Noodle bars and canteen kitchens struggle to staff the boiling station: a cook lowers a basket into the boiler, lifts it, shakes it dry and tips it into a bowl all day, in steam. They want a six-axis robot arm with an electric gripper and a camera that does this on the same counter, beside the staff. They buy it from a catalogue and install it themselves.

People will reach past the arm, so it must be designed to ISO 10218-1, stop on a two-channel button, detect contact, and hold its pose if power fails. Nothing may drip on the food. There is no compressed air. The basket supplier will alter details of the handle on request. Joints and electronics must be reachable without taking the arm apart.

The maker is a small robotics firm with machining, sheet-metal, welding, printing and electronics benches. Outside suppliers offer castings, mouldings, forgings, extrusions, gears, coatings and catalogue components.

| Need | Target or limit |
|---|---|
| Volume | 100 a year |
| Payload at the tool face | 5 kg |
| Reach, shoulder axis to last axis | 900 mm |
| Mass with base and tool | 27 kg at most |
| Counter space | 250 x 250 mm |
| Joint travel, bare arm | ±300°, elbow ±140° |
| Joint speed | 150°/s, wrist 300°/s |
| Supply | 48 V DC, 600 W |
| Sealing, down to the tool face | IP54 |
| Tool face | ISO 9409-1-50-4-M6 |
| Full basket | 0.8 kg, centred 69 mm from its handle |
| Handle | upright, 14 x 12 mm, up to 3 mm off place |
| Jaws open or shut | within 2 s |
| Camera, looking down | 116 x 25 x 23 mm, two M3 threads 45 apart |
| Life | 500,000 portions |

**Design reasoning**

The worst static case is the arm stretched level with 5 kg at the tool face. I split the 900 mm reach into 409 for the upper arm, 367 for the forearm and 124 across the wrist. The tool face stands 104 mm off axis 5, so at the worst wrist angle it lies √(124² + 104²) = 162 mm beyond axis 4, or 938 mm from the shoulder. The payload alone then asks 5 × 9.81 × 0.938 = 46 N m. With the links I estimate 132 N m at the shoulder and 62 N m at the elbow, both to be confirmed by weighing.

**Which way the wrist turns**

A roll axis along the forearm is the usual choice. It would put a drive in line with the tube, and the tube would be bolted on just where the drive's cover should come off. I make axis 4 parallel to shoulder and elbow instead. Every drive then lies across its link with a free end under a cap, and axes 2, 3 and 4 together keep a basket upright while it moves in and out. The links pass side by side, so the elbow can fold to ±160°.

**One stack, three sizes**

Each joint is the same coaxial stack: output flange, strain wave gear, frameless motor, brake, two encoders, drive board and cable plate. A planetary gear with 5 arc minutes of play would let the tool wander 900 × 0.00145 = 1.3 mm from the shoulder alone, nearly half of the 3 mm that the handle itself may be off.

With the flexspline fixed, a 100:1 gear turns 101:1. At 70% efficiency the shoulder needs 132 / (101 × 0.7) = 1.9 N m from its motor. I take 2.3 N m, and the size 25 gear's 140 N m average becomes the limit. The elbow has 0.9 × 101 × 0.7 = 63.6 N m, which I rate at 63, against 62; that is thin. The three wrist joints have 0.42 × 81 × 0.7 = 23.8 N m; the payload asks 5 × 9.81 × 0.162 = 8 N m of axis 4 before the links' own weight.

The elbow barrel is 88 mm across. The stock size 20 unit does not fit, so I use the bare gear set with an 82 mm crossed roller bearing made to order. This leaves 3 mm of casting round the gear. A larger barrel would avoid the special bearing but widen and load the arm at mid-reach.

The windings suit 48 V: top speed takes about 35 V between phases at 180°/s on the large joints and 33 V at 360°/s on the wrist. Spring brakes close without power. At the shoulder 2.6 × 101 = 263 N m holds nearly twice the load, and at the elbow 1.2 × 101 = 121 N m does the same. The output encoder reads 19 bits, or 2π × 900 / 524,288 = 0.01 mm at full reach.

**Cables through the middle**

Power and bus run from board to board through a separate tube in each hollow motor shaft. Outside loops would snag on staff and limit the turns. The cores are fine-stranded and loose, with a slack bight under each cap. Even so, a full turn at axis 5 twists about 291 mm of free length by 360 / 0.291 = 1,240° a metre, far above what jacketed robot cable is rated for. Tipping a portion needs about 85°, or 290° a metre. The harness needs a life test; if cores break, their free length must grow. The joints have no hard stops, so the controller guards the cables by keeping each joint within its range. The output encoder reads one turn only, so the turn count must be kept when power fails.

The camera's USB lead stays outside, in a conduit on three holders and round a reel. It can be replaced without opening a joint, but with the camera fitted the controller narrows the joint ranges. At the elbow it is still a loop that can snag on staff; a closer path has to be found before release.

**Structure**

Stiffness sets the tubes. They are 6061, 83 mm outside with a 3 mm wall. At the thinner 2.5 mm socket, 200 N m of peak torque gives 200,000 / 12,350 = 16 MPa before the holes. A 50 mm tube of the same wall would be (80/47)³, about five times, softer.

The six joint housings and the elbow are sand-cast A356. Milled from solid, the shoulder housing would start as a 130 x 120 x 142 mm block of 6 kg. Die-casting tools do not suit 100 of each a year. Casting asks for 4.5 mm walls, cored rooms and machining only at the seats. Links join by spigots with radial screws, each clocked by a 4 mm dowel in an open keyway, so the spigot's shoulder alone sets the length. At the shoulder joint the upper tube is bonded to an adapter that bolts on by its face.

Output flanges, end plates and encoder carriers are turned from 6061. Motor shafts are C45; their seal tracks must be hardened and ground, which the model doesn't list yet. Caps, conduit holders and the reel are printed in PA12, since their shapes are awkward and the numbers small. Cable plates are laser-cut acetal.

The base plate is 224 mm square. Four M8 screws on a 133 mm circle hold the foot; with 200 N m across the diagonal, the outermost takes 200 / 0.133 = 1.5 kN.

**Steam outside, grease inside**

A lip seal at each seam runs on the output flange's collar, still plain aluminium in the model; it needs hard anodising. Two more on the motor shaft keep grease from brake and motor. Each cap squeezes a 2 mm foam gasket to 1.3 mm, set by steel sleeves round its screws, so tightening cannot crush foam or nylon. Transistor heat goes through a pad and an aluminium bridge into the encoder carrier, and from its rim into the casting.

**Holding a wet basket**

With no air supply, a 24 V gear motor turns a 6 x 1 mm twin lead screw through 40:20 gears. The thread rises only 1 / (6π) = 0.05, below dry plastic's friction, so the jaws stay shut without power. Screw, nuts and bushes run dry, and the gears are cased.

Friction alone would make a slippery handle the weak link. I have the basket supplier cut nicks in the handle; a 4 mm peg in each finger enters one and carries the weight. The vee seats accept a handle 3.7 mm off to the side. Held upright, the full basket tilts with 0.8 × 9.81 × 0.069 = 0.54 N m; the jaws press with 60 N each, one at the fingers' top edge and one at the bottom, and resist 60 × 0.03 = 1.8 N m. The peak is 80 N a jaw, or 160 N if only one is blocked; each guide bush then carries 160 × 71 / (2 × 25) = 227 N, well within its 5 kN.

**Putting it together**

Each joint is built and tested on the bench. The arm then goes up from the foot. Each harness section is drawn through its bare tube with its plugs on, and the slit guides and ties are closed round it afterwards. For service four screws free a cap, and the board is in reach. The absolute encoder ring turns with the output flange, so a stored zero survives refitting a joint.

**Check against the brief**

- Payload, 5 kg: to be tested at full stretch. By estimate 8 of 140 N m are spare at the shoulder and 1 N m at the elbow, both less than the links' weights are sure to. If they weigh more, the drive that falls short needs a larger gear, and at the elbow a larger motor too. The elbow's 1 N m is used up if the load's centre lies 1 / (5 × 9.81) = 0.02 m further out, so a load centred beyond that must be lighter.
- Reach: met, 409 + 367 + 124 = 900 mm.
- Mass: to be tested on the scales. I aim at 24 kg, but the link weights behind my torques add up to about 27, with no slack; any excess must come off, first from the 12 mm base plate.
- Counter space: met, 224 x 224 mm.
- Installation by the buyer: not shown. The plate has 36 holes for M5 screws; how many are needed, and in what counter, has to be worked out from the 200 N m.
- Travel: met by the bare arm's joints, ±360° and ±160° at the elbow; the harness's twist at those ends is to be tested, and the camera's lead allows less.
- Speed: met by winding, 180 and 360°/s.
- Supply: met at 48 V, by a limit in the controller. Left free, short peaks of 25 A would take 48 × 25 = 1,200 W. The shoulder at 132 N m and 150°/s draws 132 × 2.62 / 0.7 = 494 W before the motor's own losses, so the controller shares out 600 W when several joints work hard, and holds the whole arm, peaks included, to 600 / 48 = 12.5 A, which makes hard starts slower.
- IP54: to be tested. It ends at the tool face; the gripper's rods run open.
- Tool face: met, 50 mm circle, four M6, 63 mm spigot.
- Basket: met upright and at rest, 0.54 against 1.8 N m. Missed if it is shaken while tipped and still full: the load lies about 0.19 m beyond the grip and 0.069 m aside, and at the worst angle asks 0.8 × 9.81 × √(0.19² + 0.069²) = 1.6 N m at rest. That leaves only 0.2 N m for shaking, so it must empty as it tips. Noodles that stick could wrench it loose beside someone's hands, so the fingers must reach further down the handle; how far has to be worked out from the shaking, at some cost in weight. Length is no help against twist. With the handle level and the full basket out to one side, 0.8 × 9.81 × 0.069 = 0.54 N m turns the handle about its own axis. The vee seats touch it only at its rounded corners, whose centres lie 14 / 2 - 2 = 5 and 12 / 2 - 2 = 4 mm off that axis, with flanks 41° from the way the jaws close. On each jaw 60 / sin 41° = 91 N then acts 5 × cos 41° - 4 × sin 41° = 1.15 mm beside the axis. Together they hold 2 × 91 × 0.00115 = 0.21 N m, so even at rest friction has to do the remainder, which is more than half. The shape of the seat has to be worked out together with the length. The model that follows has neither change, and this holds up its release. Tipping and shaking are to be tested.
- Handle: met, 3.7 mm sideways and (11 - 4) / 2 = 3.5 mm in height. A 7 mm nick would leave the 4 mm peg only ±1.5 mm. The peg needs 4 + 2 × 3 = 10 mm, and I have the basket supplier cut the nick 11 mm high, which leaves 0.5 mm each way for the tolerances of cut and arm. The price is that the basket may settle by up to 7 mm in the grip.
- Jaws: met, 13 mm at 10 mm/s is 1.3 s.
- Camera: met, on a bracket with two M3 screws 45 apart.
- ISO 10218-1, contact detection from motor current and the two-channel stop: to be tested. A single blocked jaw's 160 N is over the 140 N that ISO/TS 15066 allows on a hand, so the gripper's current limit must come down to less than 70 N a jaw, which still leaves the 60 N.
- Power failure: met; the brakes hold the arm and the screw holds the jaws.
- Dripping: met for grease in the gripper, whose gears are cased and whose screw and bushes run dry; the joints' grease seals are to be tested. Open for steam that condenses on the camera and fingers over the basket: a shield or gutter has to be designed.
- Service: met for the six drive boards, under the caps; missed for the tool and gripper boards, which need the tool flange or the gripper taken off, and for gears, motors and seam seals, which need the joint parted. Will the buyer accept this for these parts? A hatch to the boards would be one more seam to seal against steam, and none could let out a gear or a ring seal.
- Life: to be tested, the harness first.
- Volume: met by processes that need patterns but no hard moulds.

design.py (build123d, millimetres) builds the pieces and their assembly, and ends with product, the parts list, where each made piece names the folder of its shop programs. Its other words: bodies: what moves as one, the first standing still; joins: how the copies of a body hold; joints: a tree, each at 0 in the pose drawn; stops: copies that meet at the end of a range; couples: gears, screws, belts and cables; cables: drawn only; order: each copy with the way it comes from, and how far; show: about six seconds of the product at work; stands: false if it is held, hung or bolted down; mounted: what a wall, door or bench holds; yearly: how many are made in a year; spec: the ratings, loads, sizes and flows of such a product; drives: what moves each axis; tools: tool points with their payload. Part 1 of 4:

FILE: design.py
"""Six-axis collaborative arm, 5 kg, 900 mm, with a gripper, a camera and a noodle basket."""

import math
from dataclasses import dataclass, replace

from build123d import *


# ---------------------------------------------------------------- links and pose
UPPER_ARM, FOREARM = 409, 367
POSE = (-30.3, 37.6, -92.3, 39.7, 83, -90)
RANGE = (360, 360, 160, 360, 360, 360)

EDGE = 0.4  # lead-in on every turned edge
FIT = 0.05  # play of a spigot, taken off the shaft
PILOT = 0.02  # play of the seats that centre a strain wave gear
BOND = 0.05  # play of a bonded seat
PRESS = 0.05  # plastic bushes and nuts in bored holes
TIGHT = 0.02  # steel pins in aluminium
DOWEL_D, KEYWAY_W, KEYWAY_PAST = 4, 4.05, 0.5  # a dowel in each link's socket clocks the spigot by an open keyway; at the back
SUNK, FLAT_HEAD = 0.2, 2.24  # ISO 10642: depth of a head under the face, and its diameter by the thread's
PITCH = {2: 0.4, 2.5: 0.45, 3: 0.5, 4: 0.7, 5: 0.8, 6: 1, 8: 1.25}
CLEAR = {2: 2.4, 2.5: 2.9, 3: 3.4, 4: 4.5, 5: 5.5, 6: 6.6, 8: 9}
HEAD = {2: 3.8, 2.5: 4.5, 3: 5.5, 4: 7, 5: 8.5, 6: 10, 8: 13}  # ISO 4762
BUTTON_HEAD = {3: 5.7, 4: 7.6, 6: 10.5}  # ISO 7380
KEY = {2: 1.5, 2.5: 2, 3: 2.5, 4: 3, 5: 4, 6: 5, 8: 6}

# ---------------------------------------------------------------- drives
# A joint's frame: z = 0 at the seam, +z toward the cap, +x along the housing's stub.
EFFICIENCY = 0.7  # of a strain wave gear
ADAPTER_T, SEAL_W, SEAL_TIGHT = 5, 4, 0.2  # three lip seals shut the gear's grease in: at the seam, and on the shaft's neck and nose
END_PLATE_T, END_PILOT = 7, 1.5
BEARING_W, RETAIN = 7, 0.03  # play of a ring that sits in retaining compound
FLOAT = 0.4  # room under the front bearing: its outer ring is bonded where the stack leaves it
ROTOR_OVER, AIR_GAP, SLOTS, POLES = 2, 0.6, 18, 20
BRIM_T, SPLINE_PILOT_L = 2.5, 2.5  # the flexspline's flange; the circular spline's spigot
TUBE_HEAD_T, BELL = 1.5, 1  # the centre tube's head lies sunk in the output flange; its mouth is flared for the harness
FLAT = 0.8  # depth of the shaft's two driving flats
POST_SEAT_T, POST_POCKET_W, CARRIER_PLAY = 2.5, 8, 0.1  # the encoder carrier is piloted in the housing, with heat paste
CODE_W = 4  # the encoder rings' tracks; each is level with the middle of its head
READER = (8, 16, 8)  # read head: radial, across, high
READER_GAP, READER_SCREWS, READER_AT = 0.4, 11, 225
BOARD_T, CABLE_PLATE_T = 1.6, 1.5
POSTS_AT, BRAKE_AT, LEADS_AT = 60, 30, 90
END_SCREWS_AT = (30, 150, 210, 330)
NOTCH_W, NOTCH_DEPTH, LEAD_SLOT_W = 13, 8, 9
NOTCHES_AT = (0, LEADS_AT, READER_AT)
# A bridge on the carrier takes the heat of the row of power transistors: place of the row, span, length
BRIDGES = {"large": (15.5, 56, 74), "small": (11.5, 42, 60)}
BRIDGE_W, BRIDGE_GAP, BRIDGE_GRIP, PAD_T = 9, 2.2, 5, 1.5
HARNESS_D, LANE, ABREAST = 2.4, 1.4, 2.5  # a core of the harness; its place beside the axis, and beside its neighbour
GUIDE_D, GUIDE_BORE, GUIDE_LIP = 14, 10, 2  # the cable plate's grommet, in which the harness is free to turn and slide
TIE_D, TIE_H, TIE_W, TIE_T, TIE_LEAD = 5, 7.5, 2.5, 0.8, 12  # stand-off tie: hole, height of the cores, band, distance from the plug
EDGE_ARM_W, EDGE_ARM_SHORT = 7, 3  # the cable plate's arm for the edge clip ends short of the harness
BIGHT_R, BIGHT_STEP, BIGHT_RISE = 27, 60, 1  # the slack under each cap
FOOT_LOOP, TOOL_LOOP, TOOL_LOOP_Z = 18, (23, 21), -19.5  # the slack in the foot, and the service loop in the tool flange
GRIP_BORE, GRIP_L, GRIP_IN = 4.8, 8, 5.5  # the slit rubber grip at the tool's end of the harness


@dataclass(frozen=True)
class Drive:
    size: int  # strain wave gear
    ratio: int
    lasting: float  # the gear's limit for average torque
    peak: float
    speed: float
    gear_l: float
    ring_d: float  # crossed roller bearing, outside
    ring_pcd: float
    race_d: float  # between its rings, in front
    track_d: float  # of its rollers
    seam_d: float  # track of the seam's seal
    spline_d: float  # circular spline
    spline_w: float
    spline_pcd: float
    spline_pilot: float  # its spigot in the inner roller ring
    flex_d: float
    m: float  # both rings of screws
    n: int
    ring_screw: float
    spline_screw: float
    motor_d: float
    stack: float
    coil: float  # height of the end windings
    gap_d: float
    rotor_bore: float
    motor_nm: float
    kt: float  # N m an ampere, rms
    lead_d: float
    bearing: tuple  # number, bore, outside
    neck_d: float
    seal_d: float
    nose_d: float
    nose_seal_d: float
    shaft_bore: float
    tube_d: float
    tube_bore: float
    tube_seat: float  # of the output encoder's ring
    tube_bearing: tuple  # number, bore, outside, width
    rear_d: float  # the housing's bore behind the motor
    end_pcd: float
    post_pcd: float
    posts: tuple  # standoffs under carrier, board and cable plate
    brake_d: float
    brake_l: float
    brake_nm: float
    code_d: float
    board: str
    grams: tuple  # gear, motor, brake

    rated = property(lambda s: min(s.lasting, math.floor(s.motor_nm * (s.ratio + 1) * EFFICIENCY)))
    seat = property(lambda s: s.gear_l + ADAPTER_T)
    stack_z = property(lambda s: s.seat + 1.5 + s.coil)
    back = property(lambda s: s.stack_z + s.stack + s.coil + 3)
    brake_z = property(lambda s: s.back + END_PLATE_T)
    carrier_z = property(lambda s: s.brake_z + s.posts[0])
    board_z = property(lambda s: s.carrier_z + POST_SEAT_T + s.posts[1])
    guide_z = property(lambda s: s.board_z + BOARD_T + s.posts[2])
    carrier_t = property(lambda s: s.tube_bearing[3])
    carrier_top = property(lambda s: s.carrier_z + s.carrier_t)
    shaft_end = property(lambda s: s.carrier_z - (READER[2] - CODE_W) / 2)
    tube_end = property(lambda s: s.carrier_top + (READER[2] + CODE_W) / 2)
    bridge_h = property(lambda s: s.board_z - BRIDGE_GAP - s.carrier_top)
    bearing_seat = property(lambda s: s.bearing[2] + RETAIN)
    journal = property(lambda s: s.bearing[1] + (0.015 if s.size == 25 else 0.01))  # m5 and k5
    cam_d = property(lambda s: s.bearing[1] + 2)  # the wave generator's own step; its flat stays above the journal
    tube_foot = property(lambda s: s.tube_d + 1)
    tube_head = property(lambda s: s.tube_d + 7)
    harness_z = property(lambda s: s.guide_z + CABLE_PLATE_T + TIE_H)
    edge_r = property(lambda s: s.board_d / 2 - 4.5)  # where the harness comes up past the board
    tail_d = property(lambda s: s.bearing[1] - 0.5)
    code_bore = property(lambda s: s.bearing[1] - 2.5)
    plate_d = property(lambda s: s.rear_d - 1)
    board_d = property(lambda s: s.post_pcd + 8)
    brake_pcd = property(lambda s: s.brake_d - 7)
    coil_r = property(lambda s: (s.motor_d + s.gap_d) / 4)
    reader_r = property(lambda s: s.code_d / 2 + READER_GAP + READER[0] / 2)


SIZE25 = Drive(size=25, ratio=100, lasting=140, peak=200, speed=180, gear_l=34, ring_d=110, ring_pcd=102, race_d=90, track_d=90, seam_d=100,
               spline_d=85, spline_w=10, spline_pcd=77, spline_pilot=67, flex_d=63.5, m=4, n=12, ring_screw=35, spline_screw=25,
               motor_d=85, stack=23, coil=5.5, gap_d=63, rotor_bore=51, motor_nm=2.3, kt=0.135, lead_d=2.2,
               bearing=(6806, 30, 42), neck_d=35, seal_d=42, nose_d=28, nose_seal_d=35, shaft_bore=24,
               tube_d=22, tube_bore=16, tube_seat=20, tube_bearing=(6804, 20, 32, 7),
               rear_d=102, end_pcd=93, post_pcd=91, posts=(30, 20, 20), brake_d=82, brake_l=20, brake_nm=2.6, code_d=46,
               board="large", grams=(1310, 550, 440))
# The elbow's barrel is too slim for the size 20 unit. It takes the catalogue's bare hat set (brim 82, circle 76)
# and a crossed roller bearing made to order, whose track steps in behind the threads
SIZE20 = Drive(size=20, ratio=100, lasting=64, peak=107, speed=180, gear_l=29, ring_d=82, ring_pcd=76, race_d=68.5, track_d=63, seam_d=74,
               spline_d=70, spline_w=7.5, spline_pcd=62, spline_pilot=54, flex_d=51, m=3, n=12, ring_screw=30, spline_screw=20,
               motor_d=60, stack=20, coil=4.5, gap_d=43, rotor_bore=33, motor_nm=0.9, kt=0.13, lead_d=1.6,
               bearing=(6805, 25, 37), neck_d=30, seal_d=37, nose_d=22, nose_seal_d=28, shaft_bore=19,
               tube_d=18, tube_bore=14, tube_seat=17, tube_bearing=(6803, 17, 26, 5),
               rear_d=73, end_pcd=66, post_pcd=65, posts=(24, 14, 15), brake_d=57, brake_l=15, brake_nm=1.2, code_d=36,
               board="small", grams=(720, 315, 190))
SIZE17 = replace(SIZE20, size=17, ratio=80, lasting=27, peak=43, speed=360, gear_l=26.5, ring_d=80, ring_pcd=74, race_d=64, track_d=64, seam_d=70,
                 spline_d=60, spline_w=6.5, spline_pcd=54, spline_pilot=48, flex_d=43, n=8,
                 motor_d=50, stack=14, coil=4, gap_d=35, rotor_bore=26, motor_nm=0.42, kt=0.08, lead_d=1.4,
                 bearing=(6804, 20, 32), neck_d=25, seal_d=32, nose_d=18, nose_seal_d=24, shaft_bore=16,
                 tube_d=15, tube_bore=12, tube_seat=14, tube_bearing=(6802, 15, 24, 5),
                 brake_nm=0.5, grams=(560, 162, 190))

# ---------------------------------------------------------------- output flanges
SEAM = 0.5  # running gap between two links
SPIGOT_L, SOCKET_L = 14, 14.5
RADIAL_THREAD = {4: 8.5, 5: 11.5}
COLLAR_L, HUB_L, WEB_T = 4.5, 17.5, 7
NOSE_SEAL_Z = -SEAM - BEARING_W - 1  # the seal lies in front of the shaft's bearing
NOSE_END = NOSE_SEAL_Z - SEAL_W
BAND_WEB_T, BAND_HUB_D, BAND_SCREW = 5.5, 46, 5  # the elbow's flange is a socket


@dataclass(frozen=True)
class Flange:
    name: str
    drive: Drive
    rim_d: float
    rim: float  # from the seam to the next link
    fit_d: float
    m: float  # radial screws
    n: int
    dowel_at: float
    dowel_l: float
    keyway: float  # its depth
    socket: bool = False
    play: float = FIT  # of its spigot


FLANGE25 = Flange("25", SIZE25, 119, 3.5, 104, 5, 12, 0, 10, 4, play=2 * FIT)  # the base housing's socket is milled, not bored
FLANGE20 = Flange("20", SIZE20, 88, 15.5, 81, 4, 12, 150, 6, 3, socket=True)
FLANGE17 = Flange("17", SIZE17, 85, 3.5, 73, 4, 8, 225, 8, 3)
FLANGE_TOOL = Flange("tool", SIZE17, 75, 5.5, 70, 4, 8, 45, 8, 2.5)

# ---------------------------------------------------------------- caps
CAP_WALL, GASKET_T, GASKET_GAP = 2.5, 2, 1.3  # closed-cell EPDM, squeezed 35%
# A steel sleeve round each screw stands in a seat in the housing: it locates the cap, takes the preload and sets the gap
SLEEVE_IN, SLEEVE_PLAY, SLEEVE_WALL = 1, 0.3, 0.4
DISH_DEPTH, CAP_BAND_DEPTH = 0.7, 0.7
WRIST_CAP_SCREWS = (60, 120, 240, 300)


@dataclass(frozen=True)
class Cap:
    name: str
    d: float
    height: float
    corner: float
    m: float
    screw_r: float
    sleeve_l: float
    screw: float
    gasket: str
    screws_at: tuple
    dish: float = 0  # the shallow round panel in its face
    band: float = 0  # height of the bevel round its foot
    sill: float = 0  # height of a screw well's outer wall; it ends blunt, not in a feather edge

    sleeve_d = property(lambda c: c.m + 1)
    seat = property(lambda c: c.sleeve_l - SLEEVE_IN - GASKET_GAP)  # height of the screw heads


CAP_LARGE = Cap("large", 120, 40, 27, 3, 55, 20, 25, "large", (45, 135, 225, 315), dish=58, sill=2)
CAP_ELBOW = Cap("elbow", 88, 42, 17, 2.5, 40.5, 20, 25, "elbow", (0, 90, 180, 270), dish=52)
CAP_LOW = Cap("low", 86, 33, 17, 2.5, 39.5, 12, 16, "wrist", WRIST_CAP_SCREWS, band=5)
CAP_TALL = Cap("tall", 86, 45, 17, 2.5, 39.5, 20, 25, "wrist", WRIST_CAP_SCREWS, band=5)

# ---------------------------------------------------------------- housings, tubes, elbow
WALL = 4.5  # castings
WINDOW_W, WINDOW_FROM, WINDOW_TO = 14, -8, 29  # cable way from stub to barrel
TUBE_D, TUBE_BORE, TUBE_FIT, TUBE_N, TUBE_M, NECK_D = 83, 77, 78, 12, 4, 65
TUBE_DOWEL_AT, TUBE_DOWEL_L, TUBE_KEYWAY = 30, 6, 4
GROOVE_Z, GROOVE_W, GROOVE_DEPTH = 5.5, 3, 0.6  # the groove that is cast round the wrist yaw housing, beside its seam
LINE_W, LINE_DEPTH, TUBE_LINE = 0.8, 0.3, 17  # the fine turned lines round upper tube and tool adapter
SPOT = 0.3  # spot face under a button head
CONE_L, CONE_LAND, CONE_TOP, CONE_LAP, CONE_PILOT, CONE_PILOT_L = 30, 3, 87, 30, 92, 4
CONE_PCD, CONE_N, CONE_M, CONE_GRIP = 103, 12, 5, 7
CONE_SCREW, CONE_THREAD, CONE_DRILL = 14, 8.2, 9.5  # the holes end short of the gasket's seat behind them
ELBOW_D, ELBOW_FRONT, ELBOW_BACK, ELBOW_CORNER, ELBOW_STUB, ELBOW_SPIGOT, ELBOW_BORE = 86, 42.5, 48, 14, 72, 9.5, 68.5
ELBOW_CROWN = 3
ELBOW_RELIEF_D, ELBOW_RELIEF_L = 70, 3  # the cored mouth is milled clear of the gear's screw heads
TRIM_D, TRIM_W, TRIM_AT = 86, 9, (92, 271)


@dataclass(frozen=True)
class Housing:
    name: str
    flange: Flange
    cap: Cap
    mid: float  # seam to the stub's axis
    top: float  # seam to the cap
    stub_d: float
    stub: float  # axis to the stub's face
    end: str  # socket, spigot or face
    dowel_at: float = TUBE_DOWEL_AT  # on a spigot or face
    reel: bool = False
    groove: bool = False

    drive = property(lambda h: h.flange.drive)
    d = property(lambda h: h.cap.d)
    takes = property(lambda h: FLANGE25 if h.drive is SIZE25 else FLANGE17)
    stub_frame = property(lambda h: Pos(0, 0, h.mid) * Rot(0, 90, 0))


HOUSING1 = Housing("Base housing", FLANGE25, CAP_LARGE, 84, 133, 117, 78.5, "socket")
HOUSING2 = Housing("Shoulder housing", FLANGE25, CAP_LARGE, 84, 135, 116, 70, "face")
HOUSING3 = Housing("Elbow housing", FLANGE20, CAP_ELBOW, 60, 102, TUBE_D, 48, "spigot", -TUBE_DOWEL_AT)
HOUSING4 = Housing("Wrist pitch housing", FLANGE17, CAP_LOW, 58, 102, TUBE_D, 68, "spigot", 180 - TUBE_DOWEL_AT)
HOUSING5 = Housing("Wrist yaw housing", FLANGE17, CAP_LOW, 58, 102, 84, 78.5, "socket", groove=True)
HOUSING6 = Housing("Wrist roll housing", FLANGE_TOOL, CAP_TALL, 58, 102, 84, 62.5, "socket", reel=True)
UPPER_TUBE_L = UPPER_ARM - HOUSING2.stub - CONE_L - HOUSING3.stub
FORE_TUBE_L = FOREARM - ELBOW_STUB - HOUSING4.stub

# ---------------------------------------------------------------- plate and foot
PLATE_W, PLATE_T, PLATE_ROWS, PLATE_STEP, PLATE_N = 224, 12, (-100, -80, 80, 100), 25, 9
PLATE_FRONT = 96  # from the foot's axis
FOOT_RING_D, FOOT_RING_T = 152, 5
FOOT_D, FOOT_TOP_D, FOOT_COLLAR_D, FOOT_H, FOOT_COLLAR, FOOT_LAND = 149, 120, 118, 62.5, 13, 5
FOOT_RING_BORE, FOOT_BORE, FOOT_NECK_D, FOOT_CEILING, EARTH_AT = 106, 112, 86, 38, 180
FOOT_PCD, FOOT_GRIP, FOOT_POCKET = 133, 9, 14
PIN_D, PIN_PCD, FOOT_PIN_DEPTH = 6, 124, 10
FOOT_TIE_R, FOOT_TIE_WELL = 48.5, 6.5  # the harness's first tie snaps into the ledge
INLET_M, INLET_PITCH, INLET_Z, INLET_R, INLET_SPOT = 20, 1.5, 22, 63, 27  # at the back
INLET_RING, INLET_GROOVE = (21, 1.5), (24.6, 1.15)  # its O-ring, squeezed 23%
TAG_T, TAG_L, TAG_SLEEVE_D = 0.8, 18, 5  # the earth wire's terminal

# ---------------------------------------------------------------- tool, along the axis of joint 6
TOOL_D, TOOL_TAPER_Z, TOOL_STEP_Z = 82, -23, -33
TOOL_NECK_D, TOOL_FACE_Z = 68, -46  # inside the adapter
TOOL_ROOM_Z, TOOL_FLOOR_D, TOOL_COVE = -31.5, 62, 2.5  # the floor under the board is closed: every hole in it is blind
ISO_D, ISO_L, ISO_PCD, ISO_THREAD, ISO_RECESS, ISO_RECESS_L = 63, 6, 50, 9.5, 31.5, 10  # ISO 9409-1-50-4-M6
ISO_SPIGOT_D = ISO_D - 0.02  # the standard's h8
ISO_SOCKET_D = ISO_SPIGOT_D + FIT  # the adapter's H8
ISO_AT = 35  # the flange's pin and socket, seen from the gripper
OUTLET_Z, OUTLET_R = -23, 38.4  # the tool socket, in the flange's side
# Sockets and button: thread, pitch, length behind the seat, flange, its height, mouth
M8_SOCKET, SENSOR_SOCKET, BUTTON = (8, 0.5, 12, 11, 3, 7), (10, 0.75, 13, 13, 3, 8), (12, 1, 18, 16, 4, 12)  # the sockets are IEC 61076-2-104
CORD_PLUG_D, CORD_PLUG_H, CORD_PLUG_L, CORD_D = 10, 15, 20, 4.5  # the angled plugs of the gripper's cord
COUPLING = (8, 1, 5)  # their locking thread and its length; both ends are drawn alike
SMALL_BOARD_PCD, SPACER_L = 47, 3
# diameter, angle of the screws, and notch (angle, root, width)
TOOL_BOARD, GRIPPER_BOARD = (68, 110, (0, 21, 11)), (56, 90, (188, 16, 8))
CHANGER_D, CHANGER_BORE, CHANGER_WEB, CHANGER_Z, CHANGER_PCD, CHANGER_LINE_Z = 74, 61, 4, -70, 67.5, -47
CHANGER_SCREWS_AT, CHANGER_PIN_AT, SMALL_PIN_D = (72, 153, 252, 333), 112, 3
# A pin that locates slides into a reamed hole; one that only clocks stands in a slot, milled or laser-cut
SMALL_PIN_HOLE, PIN_SLOT_W, BRACKET_SLOT_W, CHANGER_KEYWAY = 3.03, 3.05, 3.25, 5
FITTING_Z, FITTING_R, SENSORS_AT, BUTTON_AT = -56.5, 35.8, (207, 237), 286
BRACKET_T, BRACKET_D, BRACKET_W, BRACKET_END_W = 3, 78, 44, 56
TOP_PLATE_D, TOP_PLATE_T, GROMMET_D = 74, 7, 11
TOP_SPIGOT_L, TOP_SPIGOT_BORE = 6, 57  # it pilots bracket and adapter
TOP_Z = CHANGER_Z - BRACKET_T - TOP_PLATE_T
CAMERA, CAMERA_Y, CAMERA_SCREWS = (116, 25, 23), -118, 45
USB_D, LEAD_OFF, LEAD_Y = 4, 4, -47  # the camera's lead is tied to a clip, clear of the bracket's edge
LEAD_X = -BRACKET_W / 2 - LEAD_OFF
GRIP_Z, GRIP_Y = -173, -27  # the lead screw's axis

# ---------------------------------------------------------------- gripper, from the middle of its lead screw, which runs along x
MODULE, WHEEL_TEETH, PINION_TEETH, GEAR_W, BACKLASH, GEAR_FLAT = 0.8, 40, 20, 5, 0.06, 0.5
CENTRES = MODULE * (WHEEL_TEETH + PINION_TEETH) / 2
CASE_X, CASE_Y, CASE_H, CASE_CORNER = 6, (-12, 44.5), 41, 5  # gear case and frame shut the gears in between -CASE_X and CASE_X
GEAR_ROOM_X, GEAR_ROOMS = 3.6, ((0, 18.4), (CENTRES, 35))
TONGUE_BACK, TONGUE_TOP, TONGUE_SCREWS = 9, 53, ((-3, 39), (-3, 48))
LID_SCREWS = ((40, -16), (40, 16))
COLUMN_X, COLUMN_Y, COLUMN_FOOT, COLUMN_TOP = 25.6, (1, 31), 26, TOP_Z - GRIP_Z
COLUMN_SCREWS, COLUMN_PINS = ((14.6, 8), (14.6, 24)), ((8, 16), (21, 16))
COLUMN_POCKET = (20, (32, 68), 16, 19)  # lightens it: place, ends, width, depth
ROD_D, ROD_Z, ROD_L = 6, 13, 108
JAW_BUSH_D, JAW_BUSH_L = 8, 6  # ISO 3547 wrapped bushes, flush with both faces of a jaw
JAW_BUSH_BORE = ROD_D + 0.02  # once pressed in, which closes it by the interference
CLIP_GROOVE, CLIP_D, CLIP_T = 4, 9, 0.7  # DIN 6799
SCREW_D, SCREW_LEAD, SCREW_L, SCREW_SEAT_D, NUT_L = 6, 1, 68, 8, 12
BUSH_D, BUSH_L, BUSH_FLANGE_D, BUSH_FLANGE_T = 8, 4, 12, 1
JAW_X, JAW_W, JAW_T, JAW_H, JAW_ARM, JAW_ARM_T, STROKE = 7, 31, 18, 40, 27, 5, 13
JAW_BORE, JAW_LIP_D, JAW_LIP_T, JAW_PLUG_L = 10, 8.5, 1, 3  # the nut is pressed down to a lip
KEEPER_BORE, KEEPER_L = 8, 8  # a hollow dowel behind the nut takes the opening thrust
FINGER_FROM, FINGER_TO, FINGER_H, FINGER_GAP, FINGER_BACK = 13, 83, 30, 1.5, 15
FINGER_SCREWS = [(-19, z) for z in (-10, 0, 10)]
VEE, VEE_RELIEF = 82, 0.2  # the seat's flanks centre the handle by its corners
PEG_D, PEG_L, PEG_OUT, NICK_H, NICK_DEPTH = 4, 6, 2, 11, 2  # a peg in each seat carries the handle by a nick, which may stand 3.5 too high or low
MOTOR_D, MOTOR_HEAD, MOTOR_SHAFT_D, MOTOR_PCD, MOTOR_PILOT_D, MOTOR_GAP = 32, (28, 28, 42), 6, 22, 12, 1
MOTOR_X = -CASE_X - MOTOR_HEAD[0] / 2
MOTOR_SCREW_Z, MOTOR_SCREW_AT = 35, 190  # the screw head on its body
HANDLE_Y, HANDLE_W, HANDLE_T, HANDLE_CORNER, HANDLE_L = -71, 14, 12, 2, 130
BASKET_D, BASKET_FOOT_D, BASKET_H, BASKET_DROP, BASKET_OFF, BASKET_AT, BASKET_WIRE = 116, 68, 102, 23, 69, -25, 3
BASKET_PAN_H, STAY_D, STAYS_AT = 4, 2, 10  # its rounded foot, and the four wires that stiffen the mesh

# ---------------------------------------------------------------- plugs on the boards
# length, width and height of socket and plug, mated, and what they are sold as
PLUGS = {"Power": (10.2, 5.2, 16.5, "XT30 socket and plug, 2 pins, 15 A, 30 A peak"), "Motor": (12, 5.4, 16.5, "MR30 socket and plug, 3 pins, 15 A, 30 A peak"),
         "Signal": (10.75, 4.25, 7.3, "JST GH socket and plug, 6 pins, 1 A"), "Brake": (5.75, 4.25, 7.3, "JST GH socket and plug, 2 pins, 1 A"),
         "Side": (9.9, 9.6, 4.85, "JST PH side socket and plug, 4 pins, 2 A a pin"), "Tool": (17.9, 9.6, 4.85, "JST PH side socket and plug, 8 pins, 2 A a pin"),
         "Feed": (10.2, 21, 5.2, "XT30 side socket and plug, 2 pins, 15 A, 30 A peak"), "Supply": (13.9, 4.5, 8, "JST PH socket and plug, 6 pins, 2 A a pin"),
         "Sensor": (8.25, 4.25, 7.3, "JST GH socket and plug, 4 pins, 1 A"),
         # Each 5 V read head has a pin count of its own, so that its lead cannot change places with the bus's, which carries 48 V
         "Motor head": (9.5, 4.25, 7.3, "JST GH socket and plug, 5 pins, 1 A"), "Output head": (12, 4.25, 7.3, "JST GH socket and plug, 7 pins, 1 A")}
LEADS = {"Power": (2, 5, 1.8), "Motor": (3, 3.5, 1.9), "Feed": (2, 5, 1.9)}  # pins through the board: count, pitch, hole
PIN_ROW = {"Side": -3.4, "Tool": -3.4, "Feed": -9}  # a lying socket's pins, from the middle of the pair
# lead: plug, radius, angle, and the plug's own turn
DRIVE_PLUGS = {"centre power": ("Power", 19, 203, 0), "edge power": ("Power", 18, 338, 0), "centre bus": ("Signal", 18, 265, 0), "edge bus": ("Signal", 23, 320, 0),
               "motor": ("Motor", 19, 96, 0), "brake": ("Brake", 29, 128, 0), "motor head": ("Motor head", 30, 160, 90), "output head": ("Output head", 28, 265, 0)}
TOOL_PLUGS = {"power": ("Feed", 20, 180, 270), "bus": ("Side", 15, 270, 0), "socket": ("Tool", 22, 51, 180)}
GRIPPER_PLUGS = {"supply": ("Supply", 17, 345, 90), "motor": ("Signal", 6, 60, 0), "sensor 1": ("Sensor", 19, 145, 90), "sensor 2": ("Sensor", 15, 112, 0), "button": ("Sensor", 15, 68, 0)}

# ---------------------------------------------------------------- conduit
CONDUIT_D, HOLDER_W, HOLDER_WALL, HOLDER_POST = 21, 10, 4, 16
SADDLE_W, SADDLE_T, SADDLE_ROWS, SADDLE_SCREWS = 48, 6, 20, 19  # four screws in two rows
# name, place along the tube and round it, height of the eye, its bore
FORE_HOLDERS = (("short", 31, 90, 46, 34), ("tall", TRIM_AT[1] - ELBOW_STUB - SADDLE_ROWS / 2, 90, 70, 34))
UPPER_HOLDERS = (("flat", 50, 30, 17, 24),)
RIB_GAP, RIB_T = 19, 1.2  # two ribs in that eye stand in a groove of the conduit, which goes in squeezed oval
REEL_Z, REEL_D, REEL_BACK_D, REEL_CORE_D, REEL_L, REEL_FOOT_D, REEL_SPOT = 82, 46, 36, 20, 20, 14, 1.5
REEL_HUB_D, REEL_HUB_L = 18, 23  # the boss in its dished face


# ================================================================ features
def polar(r, angle, z=0):
    return (r * math.cos(math.radians(angle)), r * math.sin(math.radians(angle)), z)


def spread(n, start=0):
    return [start + 360 * k / n for k in range(n)]


def on_circle(pcd, angles, z, under=False):
    """Places on a bolt circle; their z points out of the metal."""
    return [Pos(*polar(pcd / 2, a, z)) * Rot(180 * under, 0, 0) for a in angles]


def radial(r, angles, z):
    return [Rot(0, 0, a) * Pos(r, 0, z) * Rot(0, 90, 0) for a in angles]


@dataclass(frozen=True)
class Holes:
    """Like holes. A tapped one is drawn at its major diameter for the length of its thread."""
    places: list
    d: float
    depth: float
    thread: float = 0
    pitch: float = 0
    sink: tuple = (0, 0)  # counterbore: diameter, depth
    blind: bool = False
    reamed: bool = False
    countersink: float = 0

    core = property(lambda h: round(h.d - h.pitch + 0.001, 2 if h.d <= 3 else 1))
    seats = property(lambda h: [p * Pos(0, 0, -h.sink[1] - SUNK * bool(h.countersink)) for p in h.places])

    def moved(self, frame):
        return replace(self, places=[frame * p for p in self.places])


def tapped(places, m, length, blind=True, pitch=0, sink=(0, 0)):
    pitch = pitch or PITCH[m]
    return Holes(places, m, length + 2 * pitch * blind, length, pitch, sink, blind)


def clearance(places, m, depth, sink=(0, 0)):
    return Holes(places, CLEAR[m], depth, sink=sink)


def countersunk(places, m, depth):
    return Holes(places, CLEAR[m], depth, countersink=FLAT_HEAD * m + 2 * SUNK)


def reamed(places, d, depth, blind=False):
    return Holes(places, d, depth, blind=blind, reamed=True)


def dowel_hole(d, bore, angle, z):
    """Through a round wall, for the dowel that clocks two links."""
    return reamed(radial(d / 2, [angle], z), DOWEL_D, (d - bore) / 2 + 0.8)


@dataclass(frozen=True)
class Keyway:
    """Its place is under the dowel; z points out of the metal, and x toward the open end."""
    place: Location
    run: float
    depth: float
    width: float = KEYWAY_W


def keyway(d, angle, z, end, depth, frame=Location()):
    """From the dowel at z out to the spigot's end, so that the shoulder alone sets the link's length, and the link draws off."""
    return Keyway(frame * radial(d / 2, [angle], z)[0] * Rot(0, 0, 180 * (end > z)), abs(end - z), depth)


def radial_slot(pcd, angle, z, pin_d, depth, under=False):
    """For a pin that only clocks. It points at the axis, so that the spigot or the other pin alone centres"""
    return Keyway(Rot(0, 0, angle) * on_circle(pcd, [0], z, under)[0], 0, depth, pin_d + FIT)


def cut_keyways(*ways):
    for k in ways:
        with BuildSketch(Plane(k.place).offset(1)) as slot, Locations((k.run / 2, 0)):
            SlotCenterToCenter(k.run + 2 * KEYWAY_PAST, k.width)
        extrude(slot.sketch, -k.depth - 1, mode=Mode.SUBTRACT)


def half_section(outline, frame=Location()):
    """The face that is revolved, from (diameter, z) points."""
    with BuildSketch(Plane.XZ) as section:
        Polygon(*[(d / 2, z) for d, z in outline], align=None)
    return section.sketch.moved(frame)


def turn(outline, frame=Location(), mode=Mode.ADD):
    revolve(half_section(outline, frame), Axis.Z.located(frame), mode=mode)


def sleeve(d, bore, z0, z1):
    return [(bore, z0), (d, z0), (d, z1), (bore, z1)]


def broken(outline, size=EDGE):
    """The outline with a lead-in on each square outside corner."""
    points = [Vector(d / 2, z) for d, z in outline]
    sense = sum(a.cross(b).Z for a, b in zip(points, points[1:] + points[:1]))
    out = []
    for before, p, after in zip(points[-1:] + points[:-1], points, points[1:] + points[:1]):
        a, b = p - before, after - p
        if p.X > 0 and a.cross(b).Z * sense > 0 and abs(a.dot(b)) < 1e-6 and min(a.length, b.length) > 2 * size + 0.1:
            out += [p - a.normalized() * size, p + b.normalized() * size]
        else:
            out.append(p)
    return [(round(2 * p.X, 4), round(p.Y, 4)) for p in out]


def drill(*sets):
    for h in sets:
        outline = [(0, 0.5), (h.countersink + 1 if h.countersink else h.sink[0] or h.d, 0.5)]
        if h.countersink:
            outline += [(h.d, (h.d - h.countersink) / 2)]
        if h.sink[0]:
            outline += [(h.sink[0], -h.sink[1]), (h.d, -h.sink[1])]
        if h.thread and h.blind:
            outline += [(h.d, -h.thread), (h.core, -h.thread)]
        outline += [(h.core if h.blind else h.d, -h.depth), (0, -h.depth - 0.3 * h.core * h.blind)]
        tool = revolve(half_section(outline, Rot(0, 0, 35)), Axis.Z, mode=Mode.PRIVATE)
        with Locations(*h.places):
            add(tool, mode=Mode.SUBTRACT)


def block(x, y, z, mode=Mode.ADD):
    with Locations((sum(x) / 2, sum(y) / 2, sum(z) / 2)):
        Box(abs(x[1] - x[0]), abs(y[1] - y[0]), abs(z[1] - z[0]), mode=mode)


def notches(slots, z=0):
    """Round-ended notches that run out to the rim: (angle, radius of the root, width)."""
    with BuildSketch(Plane.XY.offset(z)) as cuts:
        for angle, root, width in slots:
            with Locations(polar(root + 25, angle)):
                SlotOverall(50, width, rotation=angle)
    return cuts.sketch


def dome(d, z0, z1, corner, crown=0):
    """A cylinder from z0 whose end at z1 is rounded; crown raises the end's middle, as draft."""
    with BuildSketch(Plane.XZ) as section:
        Polygon((0, z0), (d / 2, z0), (d / 2, z1), (0, z1 + crown), align=None)
        fillet(section.vertices().sort_by_distance((d / 2, z1, 0))[0], corner)
    revolve(section.sketch, Axis.Z)


def fine_line(d, z):
    """Part of an outline that runs up an outside."""
    return [(d, z), (d - 2 * LINE_DEPTH, z), (d - 2 * LINE_DEPTH, z + LINE_W), (d, z + LINE_W)]


def turned(outline, *holes):
    with BuildPart() as piece:
        turn(outline)
        drill(*holes)
    return piece.part


# ================================================================ plate and foot
def plate_holes():
    rows = [Pos(x, PLATE_W / 2 - PLATE_FRONT + (k - PLATE_N // 2) * PLATE_STEP, PLATE_T) for x in PLATE_ROWS for k in range(PLATE_N)]
    return [Holes(rows, CLEAR[5], PLATE_T, countersink=CLEAR[5] + 2 * EDGE), tapped(on_circle(FOOT_PCD, spread(4, 45), PLATE_T), 8, PLATE_T, blind=False),
            reamed(on_circle(PIN_PCD, spread(2), PLATE_T), PIN_D, 9, True)]


def make_mounting_plate():
    with BuildPart() as plate:
        block((-PLATE_W / 2, PLATE_W / 2), (-PLATE_FRONT, PLATE_W - PLATE_FRONT), (0, PLATE_T))
        chamfer(plate.edges(), EDGE)
        drill(*plate_holes())
    return plate.part


def make_foot_ring():
    return turned(sleeve(FOOT_RING_D, FOOT_RING_BORE, 0, FOOT_RING_T), clearance(on_circle(FOOT_PCD, spread(4, 45), FOOT_RING_T), 8, FOOT_RING_T),
                  clearance(on_circle(PIN_PCD, spread(2), FOOT_RING_T), PIN_D, FOOT_RING_T))


def socket_screws(f, d, face):
    """Radial holes through a socket of outside d that takes flange f; the heads lie sunk."""
    wall = (d - f.fit_d) / 2
    return countersunk(radial(d / 2, spread(f.n, 180 / f.n), face - SPIGOT_L / 2), f.m, wall + 1)


def socket_dowel(f, d, face):
    return dowel_hole(d, f.fit_d, f.dowel_at, face - SPIGOT_L / 2)


def foot_outline():
    collar, floor = FOOT_H - FOOT_COLLAR, FOOT_H - SOCKET_L
    return broken([(FOOT_BORE, 0), (FOOT_D, 0), (FOOT_D, FOOT_LAND), (FOOT_TOP_D, collar - 2), (FOOT_COLLAR_D, collar - 0.5), (FOOT_COLLAR_D, FOOT_H),
                   (FLANGE25.fit_d, FOOT_H), (FLANGE25.fit_d, floor), (FOOT_NECK_D, floor), (FOOT_NECK_D, FOOT_CEILING), (FOOT_BORE, FOOT_CEILING)])


def foot_holes():
    shoulder, spot = FOOT_H - FOOT_COLLAR, FOOT_D / 2 - INLET_R
    ledge_d, ledge_t = (FOOT_BORE + FOOT_NECK_D) / 2, FOOT_H - SOCKET_L - FOOT_CEILING
    return [clearance(on_circle(FOOT_PCD, spread(4, 45), shoulder), 8, shoulder, sink=(FOOT_POCKET, shoulder - FOOT_GRIP)),
            socket_screws(FLANGE25, FOOT_COLLAR_D, FOOT_H),
            tapped(radial(FOOT_D / 2, [90], INLET_Z), INLET_M, (FOOT_D - FOOT_BORE) / 2 + 2, False, INLET_PITCH, (INLET_SPOT, spot)),
            reamed(on_circle(PIN_PCD, [0], 0, under=True), PIN_D, FOOT_PIN_DEPTH, True), socket_dowel(FLANGE25, FOOT_COLLAR_D, FOOT_H),
            tapped(on_circle(ledge_d, [EARTH_AT], FOOT_CEILING, under=True), 4, ledge_t, blind=False),
            Holes([Pos(FOOT_TIE_R, 0, FOOT_CEILING + ledge_t)], TIE_D, ledge_t, sink=(FOOT_TIE_WELL, ledge_t - CABLE_PLATE_T))]


def foot_slot():
    return radial_slot(PIN_PCD, 180, 0, PIN_D, FOOT_PIN_DEPTH, under=True)


def make_foot():
    with BuildPart() as foot:
        turn(foot_outline())
        cut_keyways(foot_slot())
        drill(*foot_holes())
    return foot.part


# ================================================================ housings
def barrel_bores(h):
    """Machined bores from the seam inward: (diameter, to z). Gear, stator, pilot of the end plate."""
    s = h.drive
    return [(s.ring_d, s.seat), (s.motor_d + BOND, s.stack_z + s.stack), (s.motor_d - 2, s.back)]


def barrel_chamber(h):
    """The cored room round the brake; the land behind it takes the encoder carrier and the cap's screws."""
    s = h.drive
    land = min(h.top - 12, s.carrier_z + 1)
    return [(s.rear_d, s.back + 5), (h.d - 2 * WALL, s.back + 10), (h.d - 2 * WALL, land - 5), (s.rear_d, land)]


def barrel_room(h):
    s, outline, z = h.drive, [(0, 0)], 0
    for k, (d, to) in enumerate(barrel_bores(h)):
        outline += [(d + 2 * EDGE, z), (d, z + EDGE), (d, to)] if k < 2 else [(d, z), (d, to)]
        z = to
    return outline + [(s.rear_d, s.back), *barrel_chamber(h), (s.rear_d, h.top), (h.d + 1, h.top), (h.d + 1, h.top + 20), (0, h.top + 20)]


def stub_core(h):
    """The stub's cored room, as (diameter, distance from the barrel's axis)."""
    floor = round(0.37 * h.d)
    if h.end == "socket":
        d = min(h.takes.fit_d - 5, 2 * (h.top - h.mid - WALL))  # a full wall stays under the cap's seat
        return [(0, floor), (d, floor), (d, h.stub)]
    if h.end == "face":
        return [(0, floor + 4), (CONE_PILOT - 5, floor + 4), (CONE_PILOT - 5, h.stub)]
    if h.stub < h.d / 2 + 15:
        return [(0, floor + 3), (NECK_D, floor + 3), (NECK_D, h.stub + SPIGOT_L)]
    return [(0, floor), (h.stub_d - 2 * WALL, floor), (h.stub_d - 2 * WALL, h.stub - 12), (NECK_D, h.stub - 4), (NECK_D, h.stub + SPIGOT_L)]


def stub_room(h):
    with BuildPart() as room:
        core = stub_core(h)
        turn(core + [(0, core[-1][1])], h.stub_frame)
        turn(sleeve(h.d, 0, 0, h.top + 20), Rot(0, 0, 180), mode=Mode.SUBTRACT)
    return room.part


def spigot(d, face, fit, length):
    """A shoulder of diameter d with a spigot on it, out to the axis."""
    fit -= FIT
    return [(d, face), (fit, face), (fit, face + length - EDGE), (fit - 2 * EDGE, face + length), (0, face + length)]


def stub_seat(h):
    """Diameter and depth of the bore in the stub's face."""
    return (h.takes.fit_d, SOCKET_L) if h.end == "socket" else (CONE_PILOT, CONE_PILOT_L + 0.5)


def spigot_threads(face):
    return tapped(radial(TUBE_FIT / 2, spread(TUBE_N, 180 / TUBE_N), face + SPIGOT_L / 2), TUBE_M, (TUBE_FIT - NECK_D) / 2 + 0.5, blind=False)


def spigot_keyway(face, frame, angle=TUBE_DOWEL_AT, depth=TUBE_KEYWAY):
    return keyway(TUBE_FIT, angle, face + SPIGOT_L / 2, face + SPIGOT_L, depth, frame)


def stub_keyways(h):
    return [spigot_keyway(h.stub, h.stub_frame, h.dowel_at)] * (h.end == "spigot")


def stub_dowel(h):
    hole = socket_dowel(h.takes, h.stub_d, h.stub) if h.end == "socket" else reamed(on_circle(CONE_PCD, [h.dowel_at], h.stub), DOWEL_D, 5, True)
    return hole.moved(h.stub_frame)


def seam_groove(h):
    return [(h.d - 2 * GROOVE_DEPTH, GROOVE_Z), (h.d + 2 * GROOVE_DEPTH, GROOVE_Z - GROOVE_W), (h.d + 2 * GROOVE_DEPTH, GROOVE_Z + GROOVE_W)]


def window_floor(h):
    return h.drive.rear_d / 2 - 1.5


def housing_holes(h):
    s = h.drive
    if h.end == "socket":
        stub = socket_screws(h.takes, h.stub_d, h.stub)
    elif h.end == "face":
        stub = replace(tapped(on_circle(CONE_PCD, spread(CONE_N, 180 / CONE_N), h.stub), CONE_M, CONE_THREAD), depth=CONE_DRILL)
    else:
        stub = spigot_threads(h.stub)
    holes = [stub.moved(h.stub_frame),
             tapped(on_circle(s.ring_pcd, spread(s.n, 180 / s.n), s.seat, under=True), s.m, s.spline_w + s.ring_screw + 3 - s.seat),
             tapped(on_circle(2 * h.cap.screw_r, h.cap.screws_at, h.top), h.cap.m, 7.5, sink=(h.cap.sleeve_d + SLEEVE_PLAY, SLEEVE_IN)),
             tapped(on_circle(s.end_pcd, END_SCREWS_AT, s.back), 3, 6.5)]
    if h.end != "spigot":
        holes.append(stub_dowel(h))
    if h.reel:
        holes.append(tapped(radial(h.d / 2, [180], REEL_Z), 3, WALL + 1, blind=False, sink=(REEL_FOOT_D + 1, REEL_SPOT)))
    return holes


def housing(h):
    with BuildPart() as casting:
        turn(sleeve(h.d, 0, 0, h.top))
        end = spigot(h.stub_d, h.stub, TUBE_FIT, SPIGOT_L) if h.end == "spigot" else [(h.stub_d, h.stub), (0, h.stub)]
        turn([(0, 0), (h.stub_d, 0), *end], h.stub_frame)
        add(stub_room(h), mode=Mode.SUBTRACT)
        turn(barrel_room(h), Rot(0, 0, 170), mode=Mode.SUBTRACT)
        if h.end != "spigot":
            d, depth = stub_seat(h)
            turn([(0, h.stub - depth), (d, h.stub - depth), (d, h.stub - EDGE), (d + 2 * EDGE, h.stub), (0, h.stub)], h.stub_frame, Mode.SUBTRACT)
        with BuildSketch(Plane.YZ.offset(window_floor(h))):
            with Locations((0, h.mid + (WINDOW_FROM + WINDOW_TO) / 2)):
                SlotOverall(WINDOW_TO - WINDOW_FROM, WINDOW_W, rotation=90)
        extrude(amount=h.d / 2 + 1 - window_floor(h), mode=Mode.SUBTRACT)
        if h.groove:
            turn(seam_groove(h), mode=Mode.SUBTRACT)
        cut_keyways(*stub_keyways(h))
        drill(*housing_holes(h))
    return casting.part


def cap_screws(c):
    return Holes(on_circle(2 * c.screw_r, c.screws_at, c.height), c.sleeve_d, c.height, sink=(HEAD[c.m] + 0.7, c.height - c.seat))


def cap(c):
    screws = cap_screws(c)
    with BuildPart() as shell:
        dome(c.d, 0, c.height, c.corner)
        with BuildPart(mode=Mode.SUBTRACT):
            dome(c.d - 2 * CAP_WALL, 0, c.height - CAP_WALL, c.corner - CAP_WALL)
            for width, z in ((screws.d + 2, 0), (screws.sink[0] + 2, c.seat - 2.5)):  # screw columns
                extrude(notches([(a, c.screw_r - width / 2, width) for a in c.screws_at], z), c.height, mode=Mode.SUBTRACT)
        if c.dish:
            turn([(0, c.height - DISH_DEPTH), (c.dish - 4, c.height - DISH_DEPTH), (c.dish, c.height), (0, c.height)], mode=Mode.SUBTRACT)
        if c.band:
            turn([(c.d, 0.5), (c.d + 1, 0.5), (c.d + 1, c.band + 1), (c.d - 2 * CAP_BAND_DEPTH, c.band)], mode=Mode.SUBTRACT)
        drill(screws)
        with Locations(*[Rot(0, 0, a) * Pos(c.screw_r, 0, c.seat + c.sill) for a in c.screws_at]):  # the screw wells are open to the side
            Box(c.d / 2 - c.screw_r + 1, screws.sink[0] - 1, c.height, align=(Align.MIN, Align.CENTER, Align.MIN), mode=Mode.SUBTRACT)
    return shell.part


def gasket(h):
    return turned(sleeve(h.d - 0.4, h.drive.rear_d + 0.1, 0, GASKET_T), Holes(on_circle(2 * h.cap.screw_r, h.cap.screws_at, GASKET_T), h.cap.sleeve_d, GASKET_T))


def cap_sleeve(c):
    return pin(c.sleeve_d + PRESS, c.sleeve_l, c.sleeve_d - 2 * SLEEVE_WALL)


# ================================================================ arm
def arm_adapter_outline():
    d, lap = HOUSING2.stub_d, TUBE_FIT - 2 * BOND
    return broken([(CONE_PILOT - 8, -CONE_PILOT_L), (CONE_PILOT - FIT, -CONE_PILOT_L), (CONE_PILOT - FIT, 0), (d, 0), (d, CONE_LAND), (CONE_TOP, CONE_L),
                   (lap, CONE_L), (lap, CONE_L + CONE_LAP), (TUBE_FIT - 8, CONE_L + CONE_LAP), (TUBE_FIT - 8, CONE_L - 6), (CONE_PILOT - 8, CONE_GRIP)])


def arm_adapter_holes():
    return [clearance(on_circle(CONE_PCD, spread(CONE_N, 180 / CONE_N), CONE_L), CONE_M, CONE_L, sink=(HEAD[CONE_M] + 0.7, CONE_L - CONE_GRIP))]


def arm_adapter_slot():
    return radial_slot(CONE_PCD, HOUSING2.dowel_at, 0, DOWEL_D, 5, under=True)


def arm_adapter_keyway():
    """It goes right through the lap's wall; the bond behind it seals."""
    return spigot_keyway(CONE_L + CONE_LAP - SPIGOT_L, Location(), depth=TUBE_KEYWAY + 1)


def make_arm_adapter():
    with BuildPart() as adapter:
        turn(arm_adapter_outline())
        cut_keyways(arm_adapter_keyway(), arm_adapter_slot())
        drill(*arm_adapter_holes())
    return adapter.part


def tube_outline(length, first, line=()):
    return broken([(TUBE_FIT, 0), (TUBE_D, 0), *line, (TUBE_D, length), (TUBE_FIT, length), (TUBE_FIT, length - SOCKET_L), (TUBE_BORE, length - SOCKET_L - 1),
                   (TUBE_BORE, first + 1), (TUBE_FIT, first)])


def tube_screws(z):
    return clearance(radial(TUBE_D / 2, spread(TUBE_N, 180 / TUBE_N), z), TUBE_M, 4)


def tube_dowel(z):
    return dowel_hole(TUBE_D, TUBE_FIT, TUBE_DOWEL_AT, z)


def holder_place(z, angle):
    return Pos(0, 0, z) * Rot(0, 0, angle)


def saddle_places(r):
    return [p for z in (0, SADDLE_ROWS) for p in radial(r, (-SADDLE_SCREWS, SADDLE_SCREWS), z)]


def holder_threads(holders):
    return tapped([holder_place(z, a) * p for _, z, a, _, _ in holders for p in saddle_places(TUBE_D / 2)], 3, 3.2, blind=False)


def upper_tube_holes():
    return [tube_screws(UPPER_TUBE_L - SPIGOT_L / 2), holder_threads(UPPER_HOLDERS), tube_dowel(CONE_LAP - SPIGOT_L / 2), tube_dowel(UPPER_TUBE_L - SPIGOT_L / 2)]


def forearm_tube_holes():
    ends = (SPIGOT_L / 2, FORE_TUBE_L - SPIGOT_L / 2)
    return [*map(tube_screws, ends), holder_threads(FORE_HOLDERS), *map(tube_dowel, ends)]


def upper_tube_outline():
    return tube_outline(UPPER_TUBE_L, CONE_LAP + 0.5, fine_line(TUBE_D, UPPER_TUBE_L - TUBE_LINE))


def forearm_tube_outline():
    return tube_outline(FORE_TUBE_L, SOCKET_L)


def make_upper_tube():
    return turned(upper_tube_outline(), *upper_tube_holes())

def make_forearm_tube():
    return turned(forearm_tube_outline(), *forearm_tube_holes())


def trim_outline():
    return broken(sleeve(TRIM_D, TUBE_D + 2 * BOND, 0, TRIM_W), 0.3)


def make_trim_ring():
    return turned(trim_outline())


ALONG_X = Rot(0, 90, 0)


def elbow_holes():
    f = FLANGE20
    return [tapped(radial(f.fit_d / 2, spread(f.n, 180 / f.n), ELBOW_FRONT + BAND_SCREW), f.m, (f.fit_d - ELBOW_BORE) / 2 + 0.5, blind=False),
            spigot_threads(ELBOW_STUB).moved(ALONG_X)]


def elbow_keyways():
    f = FLANGE20
    return [keyway(f.fit_d, f.dowel_at, ELBOW_FRONT + BAND_SCREW, ELBOW_FRONT + ELBOW_SPIGOT, f.keyway), spigot_keyway(ELBOW_STUB, ALONG_X)]


def elbow_room(mouth=ELBOW_BORE, past=0):
    """The elbow's cored inside."""
    d, end, tip = ELBOW_D - 2 * WALL, ELBOW_FRONT + ELBOW_SPIGOT + past, ELBOW_STUB + SPIGOT_L + past
    with BuildPart() as room:
        dome(d, ELBOW_FRONT - 5, WALL - ELBOW_BACK, ELBOW_CORNER - WALL, -ELBOW_CROWN)
        turn([(0, ELBOW_FRONT - 5), (d, ELBOW_FRONT - 5), (ELBOW_BORE, ELBOW_FRONT - 1), (mouth, ELBOW_FRONT + 1), (mouth, end), (0, end)])
        turn([(0, 0), (TUBE_D - 2 * WALL - 1, 0), (TUBE_D - 2 * WALL - 1, ELBOW_STUB - 12), (NECK_D, ELBOW_STUB - 4), (NECK_D, tip), (0, tip)], ALONG_X)
    return room.part


def make_elbow():
    end = ELBOW_FRONT + ELBOW_SPIGOT
    with BuildPart() as casting:
        dome(ELBOW_D, 0, -ELBOW_BACK, ELBOW_CORNER, -ELBOW_CROWN)
        turn([(0, 0), (ELBOW_D, 0), *spigot(ELBOW_D, ELBOW_FRONT, FLANGE20.fit_d, ELBOW_SPIGOT)])
        turn([(0, 0), (TUBE_D, 0), *spigot(TUBE_D, ELBOW_STUB, TUBE_FIT, SPIGOT_L)], ALONG_X)
        add(elbow_room(), mode=Mode.SUBTRACT)
        turn(sleeve(ELBOW_RELIEF_D, 0, end - ELBOW_RELIEF_L, end), mode=Mode.SUBTRACT)
        cut_keyways(*elbow_keyways())
        drill(*elbow_holes())
    return casting.part


def holder_screws():
    return clearance(saddle_places(TUBE_D / 2 + SADDLE_T), 3, SADDLE_T + 1, sink=(6.5, SPOT))


def conduit_holder(height, eye, ring=0, ribs=False):
    """It stands along +x on a tube round z."""
    r, end = TUBE_D / 2, SADDLE_ROWS + HOLDER_W / 2
    with BuildPart() as holder:
        turn(sleeve(TUBE_D + 2 * SADDLE_T, 0, -HOLDER_W / 2, end), Rot(0, 0, 180))
        block((0, TUBE_D), (-SADDLE_W / 2, SADDLE_W / 2), (-HOLDER_W, 2 * end), Mode.INTERSECT)
        with BuildSketch():
            Rectangle(r + height, HOLDER_POST, align=(Align.MIN, Align.CENTER))
            with Locations((r + height, 0)):
                Circle(eye / 2 + HOLDER_WALL)
        extrude(amount=HOLDER_W / 2, both=True)
        turn(sleeve(eye, 0, -HOLDER_W, 2 * end), Pos(r + height, 0), Mode.SUBTRACT)
        turn(sleeve(TUBE_D, 0, -HOLDER_W, 2 * end), Rot(0, 0, 180), Mode.SUBTRACT)
        if ribs:  # the conduit's fixed point; it slides in the other eyes
            with Locations((r + height, 0)), PolarLocations(RIB_GAP / 2, 2, 90):
                Box((eye - RIB_GAP) / 2 + 1, HOLDER_POST, RIB_T, align=(Align.MIN, Align.CENTER, Align.CENTER))
        if ring:  # the saddle bridges a trim ring
            turn(sleeve(TRIM_D + 0.6, 0, ring - TRIM_W / 2 - 0.5, ring + TRIM_W / 2 + 0.5), Rot(0, 0, 180), Mode.SUBTRACT)
        drill(holder_screws())
    return holder.part


def reel_screw():
    return clearance([Pos(0, 0, REEL_HUB_L)], 3, REEL_HUB_L, sink=(7, REEL_HUB_L - 7))


def make_cable_reel():
    return turned([(0, 0), (REEL_FOOT_D, 0), (REEL_FOOT_D, 1.5), (REEL_BACK_D, 3), (REEL_BACK_D, 5), (REEL_CORE_D, 7), (REEL_CORE_D, REEL_L - 7),
                   (REEL_D, REEL_L - 2), (REEL_D, REEL_L), (REEL_D - 6, REEL_L), (REEL_HUB_D, REEL_L - 3),
                   (REEL_HUB_D, REEL_HUB_L - 1.5), (REEL_HUB_D - 3, REEL_HUB_L), (0, REEL_HUB_L)], reel_screw())


# ================================================================ made parts of a drive
def output_flange_outline(f):
    s, floor = f.drive, -SEAM - BEARING_W - FLOAT
    hub = BAND_HUB_D if f.socket else f.fit_d - f.play
    recess = [(s.tube_foot, TUBE_HEAD_T - HUB_L), (s.tube_head + SEAM, TUBE_HEAD_T - HUB_L), (s.tube_head + SEAM, -HUB_L)]
    return broken([*recess, (hub, -HUB_L), (hub, -f.rim), (f.rim_d, -f.rim), (f.rim_d, -SEAM), (s.seam_d, -SEAM), (s.seam_d, COLLAR_L),
                   (s.spline_d, COLLAR_L), (s.spline_d, 0), (s.bearing_seat, 0), (s.bearing_seat, floor), (s.nose_seal_d, floor),
                   (s.nose_seal_d, NOSE_END), (s.nose_d + 2, NOSE_END), (s.nose_d + 2, NOSE_END - SEAM), (s.tube_foot, NOSE_END - SEAM)], 0.45)


def output_flange_holes(f):
    s, angles = f.drive, spread(f.n, 180 / f.n)
    if f.socket:
        z = BAND_SCREW - f.rim
        return [clearance(on_circle(s.spline_pcd, spread(s.n), -BAND_WEB_T, under=True), s.m, BAND_WEB_T),
                clearance(radial(f.rim_d / 2, angles, z), f.m, 4.5), dowel_hole(f.rim_d, f.fit_d, f.dowel_at, z)]
    well, z = HEAD[s.m] + 0.7, -f.rim - SPIGOT_L / 2
    return [clearance(on_circle(s.spline_pcd, spread(s.n), -HUB_L, under=True), s.m, HUB_L, sink=(well, HUB_L - WEB_T)),
            tapped(radial(f.fit_d / 2, angles, z), f.m, RADIAL_THREAD[f.m])]


def flange_keyways(f):
    return [keyway(f.fit_d, f.dowel_at, -f.rim - SPIGOT_L / 2, -HUB_L, f.keyway)] * (not f.socket)


def output_flange(f):
    with BuildPart() as flange:
        turn(output_flange_outline(f))
        if f.socket:
            turn([(BAND_HUB_D, -f.rim), (f.fit_d + 2 * EDGE, -f.rim), (f.fit_d, EDGE - f.rim), (f.fit_d, -BAND_WEB_T), (BAND_HUB_D, -BAND_WEB_T)], mode=Mode.SUBTRACT)
        cut_keyways(*flange_keyways(f))
        drill(*output_flange_holes(f))
    return flange.part


def adapter_plate_outline(s):
    return broken([(s.neck_d + 2, s.gear_l), (s.ring_d - 3 * FIT, s.gear_l), (s.ring_d - 3 * FIT, s.seat), (s.seal_d, s.seat),
                   (s.seal_d, s.seat - SEAL_W), (s.neck_d + 2, s.seat - SEAL_W)])


def adapter_plate_holes(s):
    return [clearance(on_circle(s.ring_pcd, spread(s.n, 180 / s.n), s.seat), s.m, ADAPTER_T)]


def adapter_plate(s):
    return turned(adapter_plate_outline(s), *adapter_plate_holes(s))


def motor_shaft_outline(s):
    journal, cam, seat = s.journal, s.cam_d - RETAIN, s.rotor_bore - BOND
    rotor0, rotor1, bearing, code = s.stack_z - ROTOR_OVER, s.stack_z + s.stack + ROTOR_OVER, s.back - END_PILOT, s.shaft_end - CODE_W
    return broken([(s.shaft_bore, NOSE_END), (s.nose_d, NOSE_END), (s.nose_d, -SEAM - BEARING_W),
                   (journal, -SEAM - BEARING_W), (journal, -SEAM), (cam, -SEAM), (cam, s.spline_w), (s.neck_d, s.spline_w), (s.neck_d, rotor0 - 2),
                   (s.rotor_bore + 3, rotor0 - 2), (s.rotor_bore + 3, rotor0), (seat, rotor0), (seat, rotor1), (s.bearing[1] + 3.4, rotor1), (s.bearing[1] + 3.4, bearing),
                   (journal, bearing), (journal, bearing + BEARING_W), (s.tail_d - FIT, bearing + BEARING_W + 1), (s.tail_d - FIT, code),
                   (s.code_bore - BOND, code), (s.code_bore - BOND, s.shaft_end), (s.shaft_bore, s.shaft_end)], 0.3)


def shaft_flats(s):
    """The flats that drive the wave generator and the brake disc: (distance from the axis, from z, to z)."""
    return [(s.cam_d / 2 - FLAT, -SEAM, s.spline_w - 1), (s.tail_d / 2 - FLAT, s.brake_z + s.brake_l - 8, s.shaft_end - CODE_W)]


def motor_shaft(s):
    with BuildPart() as shaft:
        turn(motor_shaft_outline(s), Rot(0, 0, 180))
        for x, z0, z1 in shaft_flats(s):
            block((x, x + 2), (-10, 10), (z0, z1), Mode.SUBTRACT)
    return shaft.part
